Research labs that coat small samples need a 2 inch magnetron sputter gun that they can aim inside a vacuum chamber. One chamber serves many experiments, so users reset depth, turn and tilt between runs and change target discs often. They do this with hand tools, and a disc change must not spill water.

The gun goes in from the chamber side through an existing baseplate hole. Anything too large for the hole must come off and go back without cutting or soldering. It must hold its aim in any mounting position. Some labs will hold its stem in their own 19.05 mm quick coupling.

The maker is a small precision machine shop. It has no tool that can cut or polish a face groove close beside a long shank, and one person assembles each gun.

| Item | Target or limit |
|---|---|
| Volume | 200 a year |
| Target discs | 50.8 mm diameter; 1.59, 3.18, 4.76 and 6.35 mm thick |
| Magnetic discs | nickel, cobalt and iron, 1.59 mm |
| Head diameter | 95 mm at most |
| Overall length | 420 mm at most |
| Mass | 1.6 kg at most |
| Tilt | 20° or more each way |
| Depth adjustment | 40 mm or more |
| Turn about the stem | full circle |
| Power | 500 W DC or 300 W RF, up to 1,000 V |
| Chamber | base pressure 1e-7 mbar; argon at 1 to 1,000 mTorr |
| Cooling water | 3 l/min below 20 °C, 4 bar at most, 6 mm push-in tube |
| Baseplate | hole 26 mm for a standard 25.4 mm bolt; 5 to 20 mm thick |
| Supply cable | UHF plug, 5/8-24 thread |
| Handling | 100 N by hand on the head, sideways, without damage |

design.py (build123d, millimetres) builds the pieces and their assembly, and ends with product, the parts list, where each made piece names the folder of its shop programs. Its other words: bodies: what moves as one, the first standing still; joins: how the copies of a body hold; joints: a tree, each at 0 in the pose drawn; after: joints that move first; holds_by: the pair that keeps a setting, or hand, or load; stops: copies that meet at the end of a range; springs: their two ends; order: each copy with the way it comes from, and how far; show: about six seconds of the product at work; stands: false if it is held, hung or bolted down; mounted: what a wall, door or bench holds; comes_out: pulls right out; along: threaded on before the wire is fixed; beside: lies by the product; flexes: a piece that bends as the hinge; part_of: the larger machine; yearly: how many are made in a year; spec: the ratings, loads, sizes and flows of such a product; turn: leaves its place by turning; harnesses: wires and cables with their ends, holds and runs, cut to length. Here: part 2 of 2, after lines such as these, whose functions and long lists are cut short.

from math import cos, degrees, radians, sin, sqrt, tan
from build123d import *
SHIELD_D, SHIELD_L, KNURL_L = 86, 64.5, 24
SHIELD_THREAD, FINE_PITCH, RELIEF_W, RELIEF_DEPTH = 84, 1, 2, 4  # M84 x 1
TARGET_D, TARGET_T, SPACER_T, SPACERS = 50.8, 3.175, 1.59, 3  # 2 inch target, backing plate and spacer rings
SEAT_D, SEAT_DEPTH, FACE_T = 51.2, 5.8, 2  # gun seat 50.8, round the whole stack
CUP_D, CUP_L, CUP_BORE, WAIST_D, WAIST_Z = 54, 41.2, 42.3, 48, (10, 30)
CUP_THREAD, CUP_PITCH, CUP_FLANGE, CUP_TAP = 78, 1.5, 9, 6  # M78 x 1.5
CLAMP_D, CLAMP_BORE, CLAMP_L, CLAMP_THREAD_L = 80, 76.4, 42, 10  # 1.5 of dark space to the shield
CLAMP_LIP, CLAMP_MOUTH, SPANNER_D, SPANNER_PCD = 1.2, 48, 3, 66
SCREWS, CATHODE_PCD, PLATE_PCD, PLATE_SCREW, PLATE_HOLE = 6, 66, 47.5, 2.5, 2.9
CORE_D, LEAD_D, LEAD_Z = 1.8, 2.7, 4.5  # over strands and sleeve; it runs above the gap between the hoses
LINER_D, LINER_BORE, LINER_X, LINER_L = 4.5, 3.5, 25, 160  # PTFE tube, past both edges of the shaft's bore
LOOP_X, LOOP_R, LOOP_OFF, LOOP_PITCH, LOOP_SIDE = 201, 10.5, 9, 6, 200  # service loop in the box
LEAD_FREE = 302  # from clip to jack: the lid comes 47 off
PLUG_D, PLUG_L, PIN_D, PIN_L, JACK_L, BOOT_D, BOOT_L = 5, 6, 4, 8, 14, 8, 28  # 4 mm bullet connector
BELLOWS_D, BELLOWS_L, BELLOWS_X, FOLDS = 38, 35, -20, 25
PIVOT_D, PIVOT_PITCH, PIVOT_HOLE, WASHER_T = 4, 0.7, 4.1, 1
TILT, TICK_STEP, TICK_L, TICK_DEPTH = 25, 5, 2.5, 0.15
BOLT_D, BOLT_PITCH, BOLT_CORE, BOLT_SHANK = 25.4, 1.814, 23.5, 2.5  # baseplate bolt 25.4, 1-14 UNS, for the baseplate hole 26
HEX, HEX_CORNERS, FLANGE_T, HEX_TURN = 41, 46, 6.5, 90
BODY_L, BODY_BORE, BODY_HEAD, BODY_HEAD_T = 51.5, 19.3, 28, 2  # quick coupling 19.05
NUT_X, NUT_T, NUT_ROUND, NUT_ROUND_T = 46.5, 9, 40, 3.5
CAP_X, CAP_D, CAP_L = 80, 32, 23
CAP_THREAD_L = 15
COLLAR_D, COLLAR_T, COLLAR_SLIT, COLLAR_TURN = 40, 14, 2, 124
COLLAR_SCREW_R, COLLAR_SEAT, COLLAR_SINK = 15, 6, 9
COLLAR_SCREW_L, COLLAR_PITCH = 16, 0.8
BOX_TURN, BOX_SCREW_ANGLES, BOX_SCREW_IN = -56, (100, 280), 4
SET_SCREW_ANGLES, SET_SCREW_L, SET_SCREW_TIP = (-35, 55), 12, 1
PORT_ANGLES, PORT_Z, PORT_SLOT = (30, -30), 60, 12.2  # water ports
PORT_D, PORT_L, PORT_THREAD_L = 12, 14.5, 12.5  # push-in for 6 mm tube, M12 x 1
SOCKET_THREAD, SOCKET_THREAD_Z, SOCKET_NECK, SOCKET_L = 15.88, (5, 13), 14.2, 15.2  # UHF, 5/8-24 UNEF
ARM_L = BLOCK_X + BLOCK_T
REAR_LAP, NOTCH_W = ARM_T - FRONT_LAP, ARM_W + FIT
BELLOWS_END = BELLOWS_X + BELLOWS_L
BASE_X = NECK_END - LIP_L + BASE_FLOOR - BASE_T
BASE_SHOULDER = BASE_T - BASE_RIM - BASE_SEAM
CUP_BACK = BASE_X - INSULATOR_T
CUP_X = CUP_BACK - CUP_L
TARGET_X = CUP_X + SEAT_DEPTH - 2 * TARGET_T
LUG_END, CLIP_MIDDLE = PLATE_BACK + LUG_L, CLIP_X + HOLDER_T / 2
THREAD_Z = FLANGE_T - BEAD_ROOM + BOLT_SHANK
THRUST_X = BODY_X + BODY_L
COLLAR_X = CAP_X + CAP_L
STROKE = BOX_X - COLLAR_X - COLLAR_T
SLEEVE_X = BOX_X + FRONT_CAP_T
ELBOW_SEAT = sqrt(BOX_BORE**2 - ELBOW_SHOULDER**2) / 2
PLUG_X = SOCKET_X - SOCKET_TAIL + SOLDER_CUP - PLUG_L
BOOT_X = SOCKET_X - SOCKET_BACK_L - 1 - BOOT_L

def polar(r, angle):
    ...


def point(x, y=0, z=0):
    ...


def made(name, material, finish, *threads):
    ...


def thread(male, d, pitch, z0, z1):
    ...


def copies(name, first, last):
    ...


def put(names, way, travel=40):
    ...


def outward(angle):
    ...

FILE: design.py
def loop(angle):
    """A point of the lead's service loop: one turn of a coil, on the side of the box away from the hoses."""
    centre = Vector(point(LOOP_X + LOOP_PITCH * angle / 360)) + Vector(outward(LOOP_SIDE)) * LOOP_OFF
    return list(centre + Vector(outward(LOOP_SIDE + angle)) * LOOP_R)


SS, SS_L, ALUMINIUM, COPPER = "stainless steel 304", "stainless steel 304L", "aluminium 6061-T6", "copper OFHC"
STEEL, PEEK = "stainless steel", "#c8b48c plastic"
FRONT, REAR, NEAR, FAR = (-1, 0, 0), (1, 0, 0), (0, -1, 0), (0, 1, 0)
SOCKET = "UHF panel socket SO-239, 5/8-24 UNEF, 750 V rms"
ELBOW = "bulkhead push-in elbow for 6 mm tube, M12 x 1, 10 bar"
HOSES = {"bought": "PFA hose 6 x 4, 10 bar, two lengths of 285", "material": "PFA", "finish": "white plastic", "flexible": True}
FKM = {"material": "rubber FKM", "finish": "#12877d rubber"}
TURNS = 360 / BOLT_PITCH  # degrees a mm on the feedthrough's thread
SLACK = 90  # degrees that free the cap, the collar and the pivots
DEPTH = STROKE - SLACK / TURNS
SHIELD_OFF = BASE_SHOULDER * 360 / FINE_PITCH
CLAMP_OFF = (TARGET_X - CLAMP_LIP + CLAMP_L - CUP_BACK + CUP_FLANGE) * 360 / CUP_PITCH
COLLAR_KEY = [0, *polar(1, COLLAR_TURN - 90)]
mouths = [point(SLEEVE_X + PORT_Z, *polar(ELBOW_SEAT + PORT_L - 1, BOX_TURN + a)) for a in PORT_ANGLES]
lead_way = [*[point(x, 0, LEAD_Z) for x in range(LINER_X, LINER_X + LINER_L + 1, 5)], *[loop(a) for a in range(-120, 151, 45)],
            point(BOOT_X - 5), point(BOOT_X)]

product = {
    "name": "Tilting 2 inch magnetron sputter source",
    "yearly": 200,
    "pieces": {
        **made("Shield", SS, "matt stainless steel", thread(False, SHIELD_THREAD, FINE_PITCH, SHIELD_L - BASE_SHOULDER, SHIELD_L)),
        **made("Clamp ring", SS, STEEL, thread(False, CUP_THREAD, CUP_PITCH, CLAMP_L - CLAMP_THREAD_L, CLAMP_L)),
        **made("Backing plate", COPPER, "copper"),
        **made("Spacer", SS, STEEL),
        **made("Cathode cup", COPPER, "copper", thread(True, CUP_THREAD, CUP_PITCH, CUP_L - CUP_FLANGE, CUP_L)),
        **made("Yoke", "stainless steel 430", STEEL),
        **made("Water guide", "PEEK", PEEK),
        **made("Back plate", SS, STEEL),
        **made("Nipple", SS, STEEL),
        **made("Ferrule", SS, STEEL),
        **made("Lead clip", "PEEK", PEEK),
        **made("Liner guide", "PEEK", PEEK),
        **made("Insulator", "ceramic Al2O3", "white ceramic"),
        **made("Bush", "PEEK", PEEK),
        **made("Screw cover", "PEEK", PEEK),
        **made("Base", SS_L, STEEL, thread(True, SHIELD_THREAD, FINE_PITCH, 0, BASE_SHOULDER - RELIEF_W)),
        **made("End ring", SS_L, STEEL),
        **made("Bellows", "stainless steel 316L", STEEL),
        **made("Front block half", ALUMINIUM, "aluminium"),
        **made("Front tapped half", ALUMINIUM, "aluminium"),
        **made("Rear block half", ALUMINIUM, "aluminium"),
        **made("Rear tapped half", ALUMINIUM, "aluminium"),
        **made("Front arm", SS, STEEL),
        **made("Rear arm", SS, STEEL),
        **made("Shaft", SS_L, STEEL),
        **made("Feedthrough body", SS, STEEL, thread(True, BOLT_D, BOLT_PITCH, THREAD_Z, BODY_L)),
        **made("Feedthrough flange", SS, STEEL),
        **made("Nut", SS, STEEL, thread(False, BOLT_D, BOLT_PITCH, 0, NUT_T)),
        **made("Thrust ring", SS, STEEL),
        **made("Grip ring", "brass C360", "brass"),
        **made("Cap", SS, STEEL, thread(False, BOLT_D, BOLT_PITCH, 0, CAP_THREAD_L)),
        **made("Collar", ALUMINIUM, "aluminium"),
        **made("Front cap", ALUMINIUM, "aluminium"),
        **made("Sleeve", SS, STEEL),
        **made("Rear cap", ALUMINIUM, "aluminium"),
        "Target": {"bought": "sputter target 50.8 x 3.18, titanium", "material": "titanium grade 2", "finish": "titanium", "grams": 29},
        # both magnets are magnetised along the axis, show the target opposite poles, and are coated to stand in the water
        "Ring magnet": {"bought": "ring magnet NdFeB N42SH 40 x 32 x 20, epoxy coated", "material": "magnet NdFeB", "finish": "black paint", "grams": 68},
        "Centre magnet": {"bought": "disc magnet NdFeB N42SH 16 x 20, epoxy coated", "material": "magnet NdFeB", "finish": "black paint", "grams": 30},
        "Water O-ring": {"bought": "ORING 39x2", **FKM},
        "Vacuum O-ring": {"bought": "ORING 55x2", **FKM},
        "Flange O-ring": {"bought": "ORING 33x3", **FKM},
        "Shaft O-ring": {"bought": "ORING 18.77x1.78", **FKM},
        **{name: {"bought": size, "material": "stainless steel 316", "finish": STEEL} for name, size in {
            "Yoke screw": "ISO4762 M3x25", "Plate screw": "ISO4762 M2.5x8", "Lug screw": "ISO4762 M3x6", "Block screw": "ISO4762 M3x20",
            "Cathode screw": "ISO4762 M3x30 vented", "Cover screw": "ISO4762 M3x16 vented", "Arm screw": "ISO4762 M3x10 vented",
            "Pivot screw": "ISO4762 M4x8 silver plated", "Collar screw": "ISO4762 M5x16", "Earth screw": "ISO4762 M4x10", "Earth nut": "ISO4032 M4",
            "Box screw": "ISO7045 M3x8", "Socket screw": "ISO7045 M3x8", "Bush washer": "ISO7089 M3",
            # the sprung washers are drawn pressed flat
            "Washer": "conical spring washer DIN 6796 M4", "Spring washer": "conical spring washer DIN 6796 M3",
            "Lug washer": "toothed washer DIN 6798 M3", "Earth washer": "toothed washer DIN 6798 M4"}.items()},
        "Set screw": {"bought": "cone point set screw ISO 4027 M4 x 12", "material": "stainless steel 316", "finish": STEEL, "grams": 1,
                      "threads": [thread(True, 4, 0.7, 0, (4 - SET_SCREW_TIP) / 2 - SET_SCREW_L)]},
        # two unbroken hoses run from nipples to elbows: "Hose bend" is the length of both that flexes, "Hose run" the rest
        "Hose bend": {**HOSES, "grams": 5},
        "Hose run": {**HOSES, "grams": 15},
        "Liner": {"bought": "PTFE tube 4.5 x 3.5, 160 long", "material": "PTFE", "finish": "white plastic", "grams": 2},
        "Plug": {"bought": "4 mm bullet connector, sprung pin, 30 A", "material": "brass C360", "finish": "gold", "grams": 1.5},
        "Jack": {"bought": "4 mm bullet connector, socket, 30 A", "material": "brass C360", "finish": "gold", "grams": 1},
        "Boot": {"bought": "silicone boot for 4 mm bullet connector, 5 kV", "material": "silicone", "finish": "red rubber", "grams": 1},
        "Lug": {"bought": "right-angle ring terminal M3 with insulation grip, 1.5 mm2", "material": "copper", "finish": "tin", "grams": 1},
        # each port of an elbow has a collet and an O-ring, drawn as a plain bore
        "Elbow": {"bought": ELBOW, "material": "brass CW617N", "finish": "nickel", "grams": 20, "threads": [thread(True, PORT_D, 1, 0, PORT_THREAD_L)]},
        "Elbow nut": {"bought": "panel nut M12 x 1", "material": "brass CW617N", "finish": "nickel", "grams": 2, "threads": [thread(False, PORT_D, 1, 0, 3)]},
        "Socket shell": {"bought": SOCKET, "material": "brass C360", "finish": "nickel", "grams": 18,
                         "threads": [thread(True, SOCKET_THREAD, 1.058, *SOCKET_THREAD_Z)]},
        "Socket insulator": {"bought": SOCKET, "material": "PTFE", "finish": "white plastic", "grams": 4},
        "Socket pin": {"bought": SOCKET, "material": "brass C360", "finish": "gold", "grams": 2},
    },
    "bodies": {
        "feedthrough": ["Feedthrough body-1", "Feedthrough flange-1", "Flange O-ring-1", "Shaft O-ring-1", "Thrust ring-1", "Grip ring-1"],
        "cap": ["Cap-1"],
        "near lock": ["Pivot screw-1"],
        "far lock": ["Pivot screw-2"],
        "nut": ["Nut-1"],
        "collar": ["Collar-1"],
        "collar lock": ["Collar screw-1"],
        "shield": ["Shield-1"],
        "clamp": ["Clamp ring-1"],
        "stem": ["Shaft-1", "End ring-2", "Bellows-1", "Rear block half-1", "Rear tapped half-1", *copies("Block screw", 3, 4), *copies("Rear arm", 1, 2),
                 *copies("Arm screw", 5, 8), *copies("Washer", 1, 2), "Front cap-1", "Earth screw-1", "Earth washer-1", *copies("Earth nut", 1, 2),
                 *copies("Set screw", 1, 2), "Sleeve-1", *copies("Elbow", 1, 2), *copies("Elbow nut", 1, 2), "Rear cap-1", *copies("Box screw", 1, 4),
                 "Socket shell-1", "Socket insulator-1", "Socket pin-1", *copies("Socket screw", 1, 4), "Plug-1", "Jack-1", "Boot-1",
                 "Hose bend-1", "Hose run-1", *copies("Liner guide", 1, 2), "Liner-1"],
        "head": ["Target-1", "Backing plate-1", "Cathode cup-1", "Ring magnet-1", "Centre magnet-1", "Yoke-1", "Water guide-1",
                 *copies("Yoke screw", 1, 2), "Back plate-1", "Water O-ring-1", *copies("Plate screw", 1, SCREWS), *copies("Nipple", 1, 2),
                 *copies("Ferrule", 1, 2), "Lug-1", "Lug washer-1", "Lug screw-1", "Insulator-1", *copies("Vacuum O-ring", 1, 2), *copies("Bush", 1, SCREWS),
                 *copies("Bush washer", 1, SCREWS), *copies("Spring washer", 1, SCREWS), *copies("Cathode screw", 1, SCREWS), "Screw cover-1",
                 *copies("Cover screw", 1, 2), "Base-1", "End ring-1", "Front block half-1", "Front tapped half-1", *copies("Block screw", 1, 2),
                 *copies("Front arm", 1, 2), *copies("Arm screw", 1, 4), "Lead clip-1"],
    },
    "joins": [
        ["Bellows-1", "End ring-2", "weld"],
        ["Shaft-1", "End ring-2", "weld"], ["Base-1", "End ring-1", "weld"], ["Feedthrough body-1", "Feedthrough flange-1", "weld"],  # TIG, on the vacuum side
        ["Nipple-1", "Back plate-1", "braze"], ["Nipple-2", "Back plate-1", "braze"],
        ["Ring magnet-1", "Yoke-1", "magnet"], ["Centre magnet-1", "Yoke-1", "magnet"],
        ["Ferrule-1", "Nipple-1", "press"], ["Ferrule-2", "Nipple-2", "press"], ["Hose bend-1", "Nipple-1", "press"], ["Hose bend-1", "Nipple-2", "press"],
        ["Hose run-1", "Elbow-1", "clamp"], ["Hose run-1", "Elbow-2", "clamp"],  # push-in collets, which grip without a screw
        ["Lead clip-1", "Hose bend-1", "press"], *[[guide, tube, "press"] for guide in copies("Liner guide", 1, 2) for tube in ("Hose run-1", "Liner-1")],
        ["Plug-1", "Socket pin-1", "solder"], ["Jack-1", "Plug-1", "press"], ["Boot-1", "Jack-1", "press"],  # the jack pulls off by hand
        ["Front block half-1", "End ring-1", "clamp"], ["Front tapped half-1", "End ring-1", "clamp"],
        ["Rear block half-1", "End ring-2", "clamp"], ["Rear tapped half-1", "End ring-2", "clamp"],
        ["Socket insulator-1", "Socket shell-1", "press"], ["Socket pin-1", "Socket insulator-1", "press"],  # as sold
    ],
    "joints": [
        # the cap closes the grip ring on the shaft; the collar, on the cap, is a second stop against the air's push inward
        {"name": "depth", "type": "turn-slide", "on": "feedthrough", "moves": "stem", "at": point(CAP_X), "axis": FRONT,
         "range": {"slide": [0, DEPTH], "turn": [-180, 180]}, "after": {"collar": STROKE, "cap": SLACK}, "holds_by": ["Grip ring-1", "Shaft-1"]},
        {"name": "cap", "type": "screw", "on": "feedthrough", "moves": "cap", "at": point(CAP_X), "axis": REAR, "pitch": BOLT_PITCH,
         "range": [0, (THRUST_X - CAP_X) * TURNS], "after": {"collar": STROKE}, "comes_out": True},
        *[{"name": name, "type": "screw", "on": "stem", "moves": name, "at": point(0), "axis": side, "pitch": PIVOT_PITCH,
           "range": [0, REAR_LAP * 360 / PIVOT_PITCH], "comes_out": True} for name, side in (("near lock", NEAR), ("far lock", FAR))],
        # a slack collar also turns on the shaft, to no effect
        {"name": "collar", "type": "slide", "on": "stem", "moves": "collar", "at": point(COLLAR_X), "axis": REAR, "range": [0, STROKE],
         "after": {"collar lock": SLACK}, "holds_by": ["Collar-1", "Shaft-1"]},
        {"name": "collar lock", "type": "screw", "on": "collar", "moves": "collar lock", "axis": COLLAR_KEY, "pitch": COLLAR_PITCH,
         "at": point(COLLAR_X + COLLAR_T / 2, *polar(COLLAR_SCREW_R, COLLAR_TURN)),
         "range": [0, (COLLAR_SCREW_L - COLLAR_SEAT - COLLAR_SLIT / 2) * 360 / COLLAR_PITCH], "comes_out": True},
        {"name": "tilt", "type": "hinge", "on": "stem", "moves": "head", "at": point(0), "axis": FAR, "range": [-TILT, TILT],
         "after": {"near lock": SLACK, "far lock": SLACK}, "holds_by": ["Front arm-1", "Rear arm-1"], "flexes": "Hose bend-1"},
        # for baseplates from 2 to 26 thick; with box, collar and cap off, the nut runs on and comes off too
        {"name": "nut", "type": "screw", "on": "feedthrough", "moves": "nut", "at": point(NUT_X), "axis": REAR, "pitch": BOLT_PITCH,
         "range": [0, (CAP_X - NUT_X - NUT_T) * TURNS]},
        # finger tight, on a vacuum dry film of tungsten disulphide
        {"name": "shield", "type": "screw", "on": "head", "moves": "shield", "at": point(BASE_X), "axis": FRONT, "pitch": FINE_PITCH,
         "range": [0, SHIELD_OFF], "comes_out": True},
        # the shield is first lifted right off; the ring clamps stacks of 5.9 to 6.8, for a gap of 2 to 1.1
        {"name": "clamp", "type": "screw", "on": "head", "moves": "clamp", "at": point(CUP_BACK), "axis": FRONT, "pitch": CUP_PITCH,
         "range": [0, CLAMP_OFF], "after": {"shield": SHIELD_OFF}, "comes_out": True},
    ],
    "stops": [
        {"joint": "tilt", "at": TILT, "between": ["Front arm-1", "Rear arm-1"]},
        {"joint": "tilt", "at": -TILT, "between": ["Front arm-1", "Rear arm-1"]},
        {"joint": "depth.slide", "at": 0, "between": ["Rear block half-1", "Feedthrough flange-1"]},
        {"joint": "depth.slide", "at": DEPTH, "between": ["Collar-1", "Cap-1"]},
        {"joint": "collar", "at": 0, "between": ["Collar-1", "Cap-1"]},
        {"joint": "collar", "at": STROKE, "between": ["Collar-1", "Front cap-1"]},
    ],
    "springs": [{"copy": "Bellows-1", "from": ["head", point(BELLOWS_X)], "to": ["stem", point(BELLOWS_END)]}],  # it bends rather than shortens
    # One wire, from the socket's pin to the cathode. The return is the bare metal round it: shield, base, bellows and arms, shaft, box,
    # socket's shell. The supply's coaxial cable and the strap on the earth stud are the user's.
    "harnesses": [{
        "name": "Cathode lead", "after": "Boot-1",
        "ends": {"cathode": {"on": "Back plate-1", "drawn": "Lug-1", "by": "ring M3", "at": point(LUG_END, 0, LEAD_Z), "out": REAR},
                 # soldered on once clip, liner and boot are threaded; plugged while the lid is held off
                 "socket": {"on": "Plug-1", "drawn": "Jack-1", "by": "bullet", "at": point(PLUG_X - JACK_L), "out": FRONT, "fitted_in_place": True}},
        "holds": {"clip": {"by": "Lead clip-1", "at": point(CLIP_MIDDLE, 0, LEAD_Z), "along": REAR}},
        # the tilt slides the lead by up to 3 in the liner, and the loop takes that up; nothing ties it to the box, which the user takes off
        "runs": [{"via": ["cathode", CLIP_MIDDLE - LUG_END, "clip", LEAD_FREE, *lead_way, "socket"], "cover": "white sleeve"}],
        "wires": [["CATHODE", "socket.1", "cathode.1", "1.5 mm2 red PTFE flex 1000 V", 5]]}],
    "order": [
        put("Bellows-1", REAR), put("End ring-2", REAR), put("End ring-1", FRONT), put("Shaft-1", REAR), put("Base-1", FRONT),
        {"group": "cathode", "steps": [
            put("Back plate-1", REAR), put(copies("Nipple", 1, 2), REAR), put("Yoke-1", FRONT), put("Water guide-1", FRONT), put(copies("Yoke screw", 1, 2), FRONT),
            put(["Ring magnet-1", "Centre magnet-1"], FRONT), put("Water O-ring-1", FRONT), put("Cathode cup-1", FRONT, 50),
            put(copies("Plate screw", 1, SCREWS), REAR), put(["Hose bend-1", "Hose run-1"], REAR), put(copies("Ferrule", 1, 2), REAR, 300),
            put("Lug-1", REAR), put("Lug washer-1", REAR), put("Lug screw-1", REAR),
            put(["Lead clip-1", *copies("Liner guide", 1, 2)], REAR, 300), put("Liner-1", REAR, 220), put("Jack-1", REAR), put("Boot-1", FRONT, BOOT_L),
            put("Vacuum O-ring-1", REAR, 320), put("Insulator-1", REAR, 320), put(copies("Bush", 1, SCREWS), FRONT, 50)]},
        put("Vacuum O-ring-2", FRONT), put("@cathode", FRONT, 350),  # the straightened lead goes first, its boot clear of the hoses' ends
        *[put(copies(name, 1, SCREWS), FRONT, 60) for name in ("Bush washer", "Spring washer", "Cathode screw")],
        put("Screw cover-1", FRONT), put(copies("Cover screw", 1, 2), FRONT),
        put(["Front block half-1", "Rear tapped half-1"], FAR), put(["Front tapped half-1", "Rear block half-1"], NEAR),
        put(copies("Block screw", 1, 2), FAR, 50), put(copies("Block screw", 3, 4), NEAR, 50),
        *[step for k, side in ((1, NEAR), (2, FAR)) for step in (
            put(f"Rear arm-{k}", side), put(f"Front arm-{k}", side), put(f"Washer-{k}", side), put(f"Pivot screw-{k}", side),
            put(copies("Arm screw", 2 * k - 1, 2 * k) + copies("Arm screw", 2 * k + 3, 2 * k + 4), side))],
        {"group": "bolt", "steps": [put("Feedthrough body-1", REAR), put("Feedthrough flange-1", REAR, 60)]}, put("@bolt", REAR, 220),
        *[put(f"{name}-1", REAR, 220) for name in ("Flange O-ring", "Nut", "Shaft O-ring", "Thrust ring", "Grip ring", "Cap", "Collar")],
        put("Collar screw-1", COLLAR_KEY), put("Front cap-1", REAR, 90),
        *[put(f"Set screw-{k}", outward(a)) for k, a in enumerate(SET_SCREW_ANGLES, 1)],
        {"group": "sleeve", "steps": [put("Sleeve-1", REAR), {"put": ["Earth screw-1"], "path": [[-15 * c for c in outward(0)], [-35, 0, 0]]},
                                      *[put(copy, outward(0)) for copy in ("Earth washer-1", *copies("Earth nut", 1, 2))]]},
        put("@sleeve", REAR, 90),
        put(copies("Elbow", 1, 2), REAR),  # onto the hoses while the box is slid down the shaft; it is then drawn back over them
        *[put(f"Elbow nut-{k}", outward(a)) for k, a in enumerate(PORT_ANGLES, 1)],
        {"group": "lid", "steps": [
            put(["Socket shell-1", "Socket insulator-1", "Socket pin-1"], REAR), put("Plug-1", FRONT), put("Rear cap-1", FRONT),
            put(copies("Socket screw", 1, 4), REAR)]},
        put("@lid", REAR),  # jack and boot are pushed onto the plug outside the box, and the lead coils as the lid goes on
        *[put([f"Box screw-{k}", f"Box screw-{k + len(BOX_SCREW_ANGLES)}"], outward(a)) for k, a in enumerate(BOX_SCREW_ANGLES, 1)],
        put("Backing plate-1", FRONT), put("Target-1", FRONT), put("Clamp ring-1", FRONT, 60), put("Shield-1", FRONT, 80),
        *[put(copy, FAR) for copy in copies("Spacer", 1, SPACERS)],
    ],
    "show": [{"move": {"collar lock": SLACK}, "seconds": 0.3}, {"move": {"collar": STROKE}, "seconds": 0.6},
             {"move": {"collar lock": 0, "cap": SLACK, "near lock": SLACK, "far lock": SLACK}, "seconds": 0.5},
             {"move": {"depth.slide": DEPTH}, "seconds": 1}, {"move": {"tilt": -TILT}, "seconds": 1.2}, {"move": {"tilt": TILT}, "seconds": 2},
             {"move": {"cap": 0, "near lock": 0, "far lock": 0}, "seconds": 0.6}],
    "stands": False,
    "mounted": ["Feedthrough flange-1"],
    "beside": copies("Spacer", 1, SPACERS),  # come with the gun, and go in front of targets of 1.59 and 4.76
    "part_of": "sputter coater",
    "spec": {
        "mates": [["Cathode cup-1", "gun seat 50.8", point(CUP_X + SEAT_DEPTH), FRONT], ["Target-1", "target 50.8"],
                  ["Feedthrough body-1", "baseplate bolt 25.4", point(ARM_L + FLANGE_T), REAR], ["Shaft-1", "tube 19.05"],
                  ["Feedthrough body-1", "quick coupling 19.05"], ["Socket shell-1", "5/8-24"],
                  ["Elbow-1", "push-in 6"], ["Elbow-2", "push-in 6"], ["Earth screw-1", "M4"]],
        "vacuum": ["Shield-1", "Clamp ring-1", "Target-1", "Backing plate-1", "Cathode cup-1", "Screw cover-1", *copies("Cover screw", 1, 2),
                   *copies("Cathode screw", 1, SCREWS), *copies("Bush", 1, SCREWS), "Insulator-1", *copies("Vacuum O-ring", 1, 2), "Base-1",
                   *copies("Bush washer", 1, SCREWS), *copies("Spring washer", 1, SCREWS), "Feedthrough flange-1",
                   *copies("End ring", 1, 2), "Bellows-1", "Front block half-1", "Front tapped half-1", "Rear block half-1", "Rear tapped half-1",
                   *copies("Block screw", 1, 4), *copies("Front arm", 1, 2), *copies("Rear arm", 1, 2), *copies("Arm screw", 1, 8),
                   *copies("Pivot screw", 1, 2), *copies("Washer", 1, 2), "Shaft-1", "Feedthrough body-1", "Flange O-ring-1", "Shaft O-ring-1"],
        "mbar": 1e-7, "bake_c": 80, "meets": ["Ar plasma", "water"], "bar": 4, "volts": 1000, "watts": 500,
        "grams": 1600,
        "wetted": ["Cathode cup-1", "Back plate-1", "Water O-ring-1", "Yoke-1", *copies("Yoke screw", 1, 2), "Water guide-1", "Ring magnet-1",
                   "Centre magnet-1", *copies("Nipple", 1, 2), "Hose bend-1", "Hose run-1", *copies("Elbow", 1, 2)],
        "flows": [{"of": "water", "bar": 4, "in": mouths[0], "out": mouths[1], "bore": 3}],
        "loads": [{"in": "Cathode cup-1", "bar": 4}, {"on": "Base-1", "newtons": 76, "way": FRONT},  # water; air in the bellows
                  {"on": "Shield-1", "newtons": 100, "way": [0, 0, -1]}, {"on": "Sleeve-1", "newtons": 100, "way": [0, 0, -1]}],  # a hand
    },
}
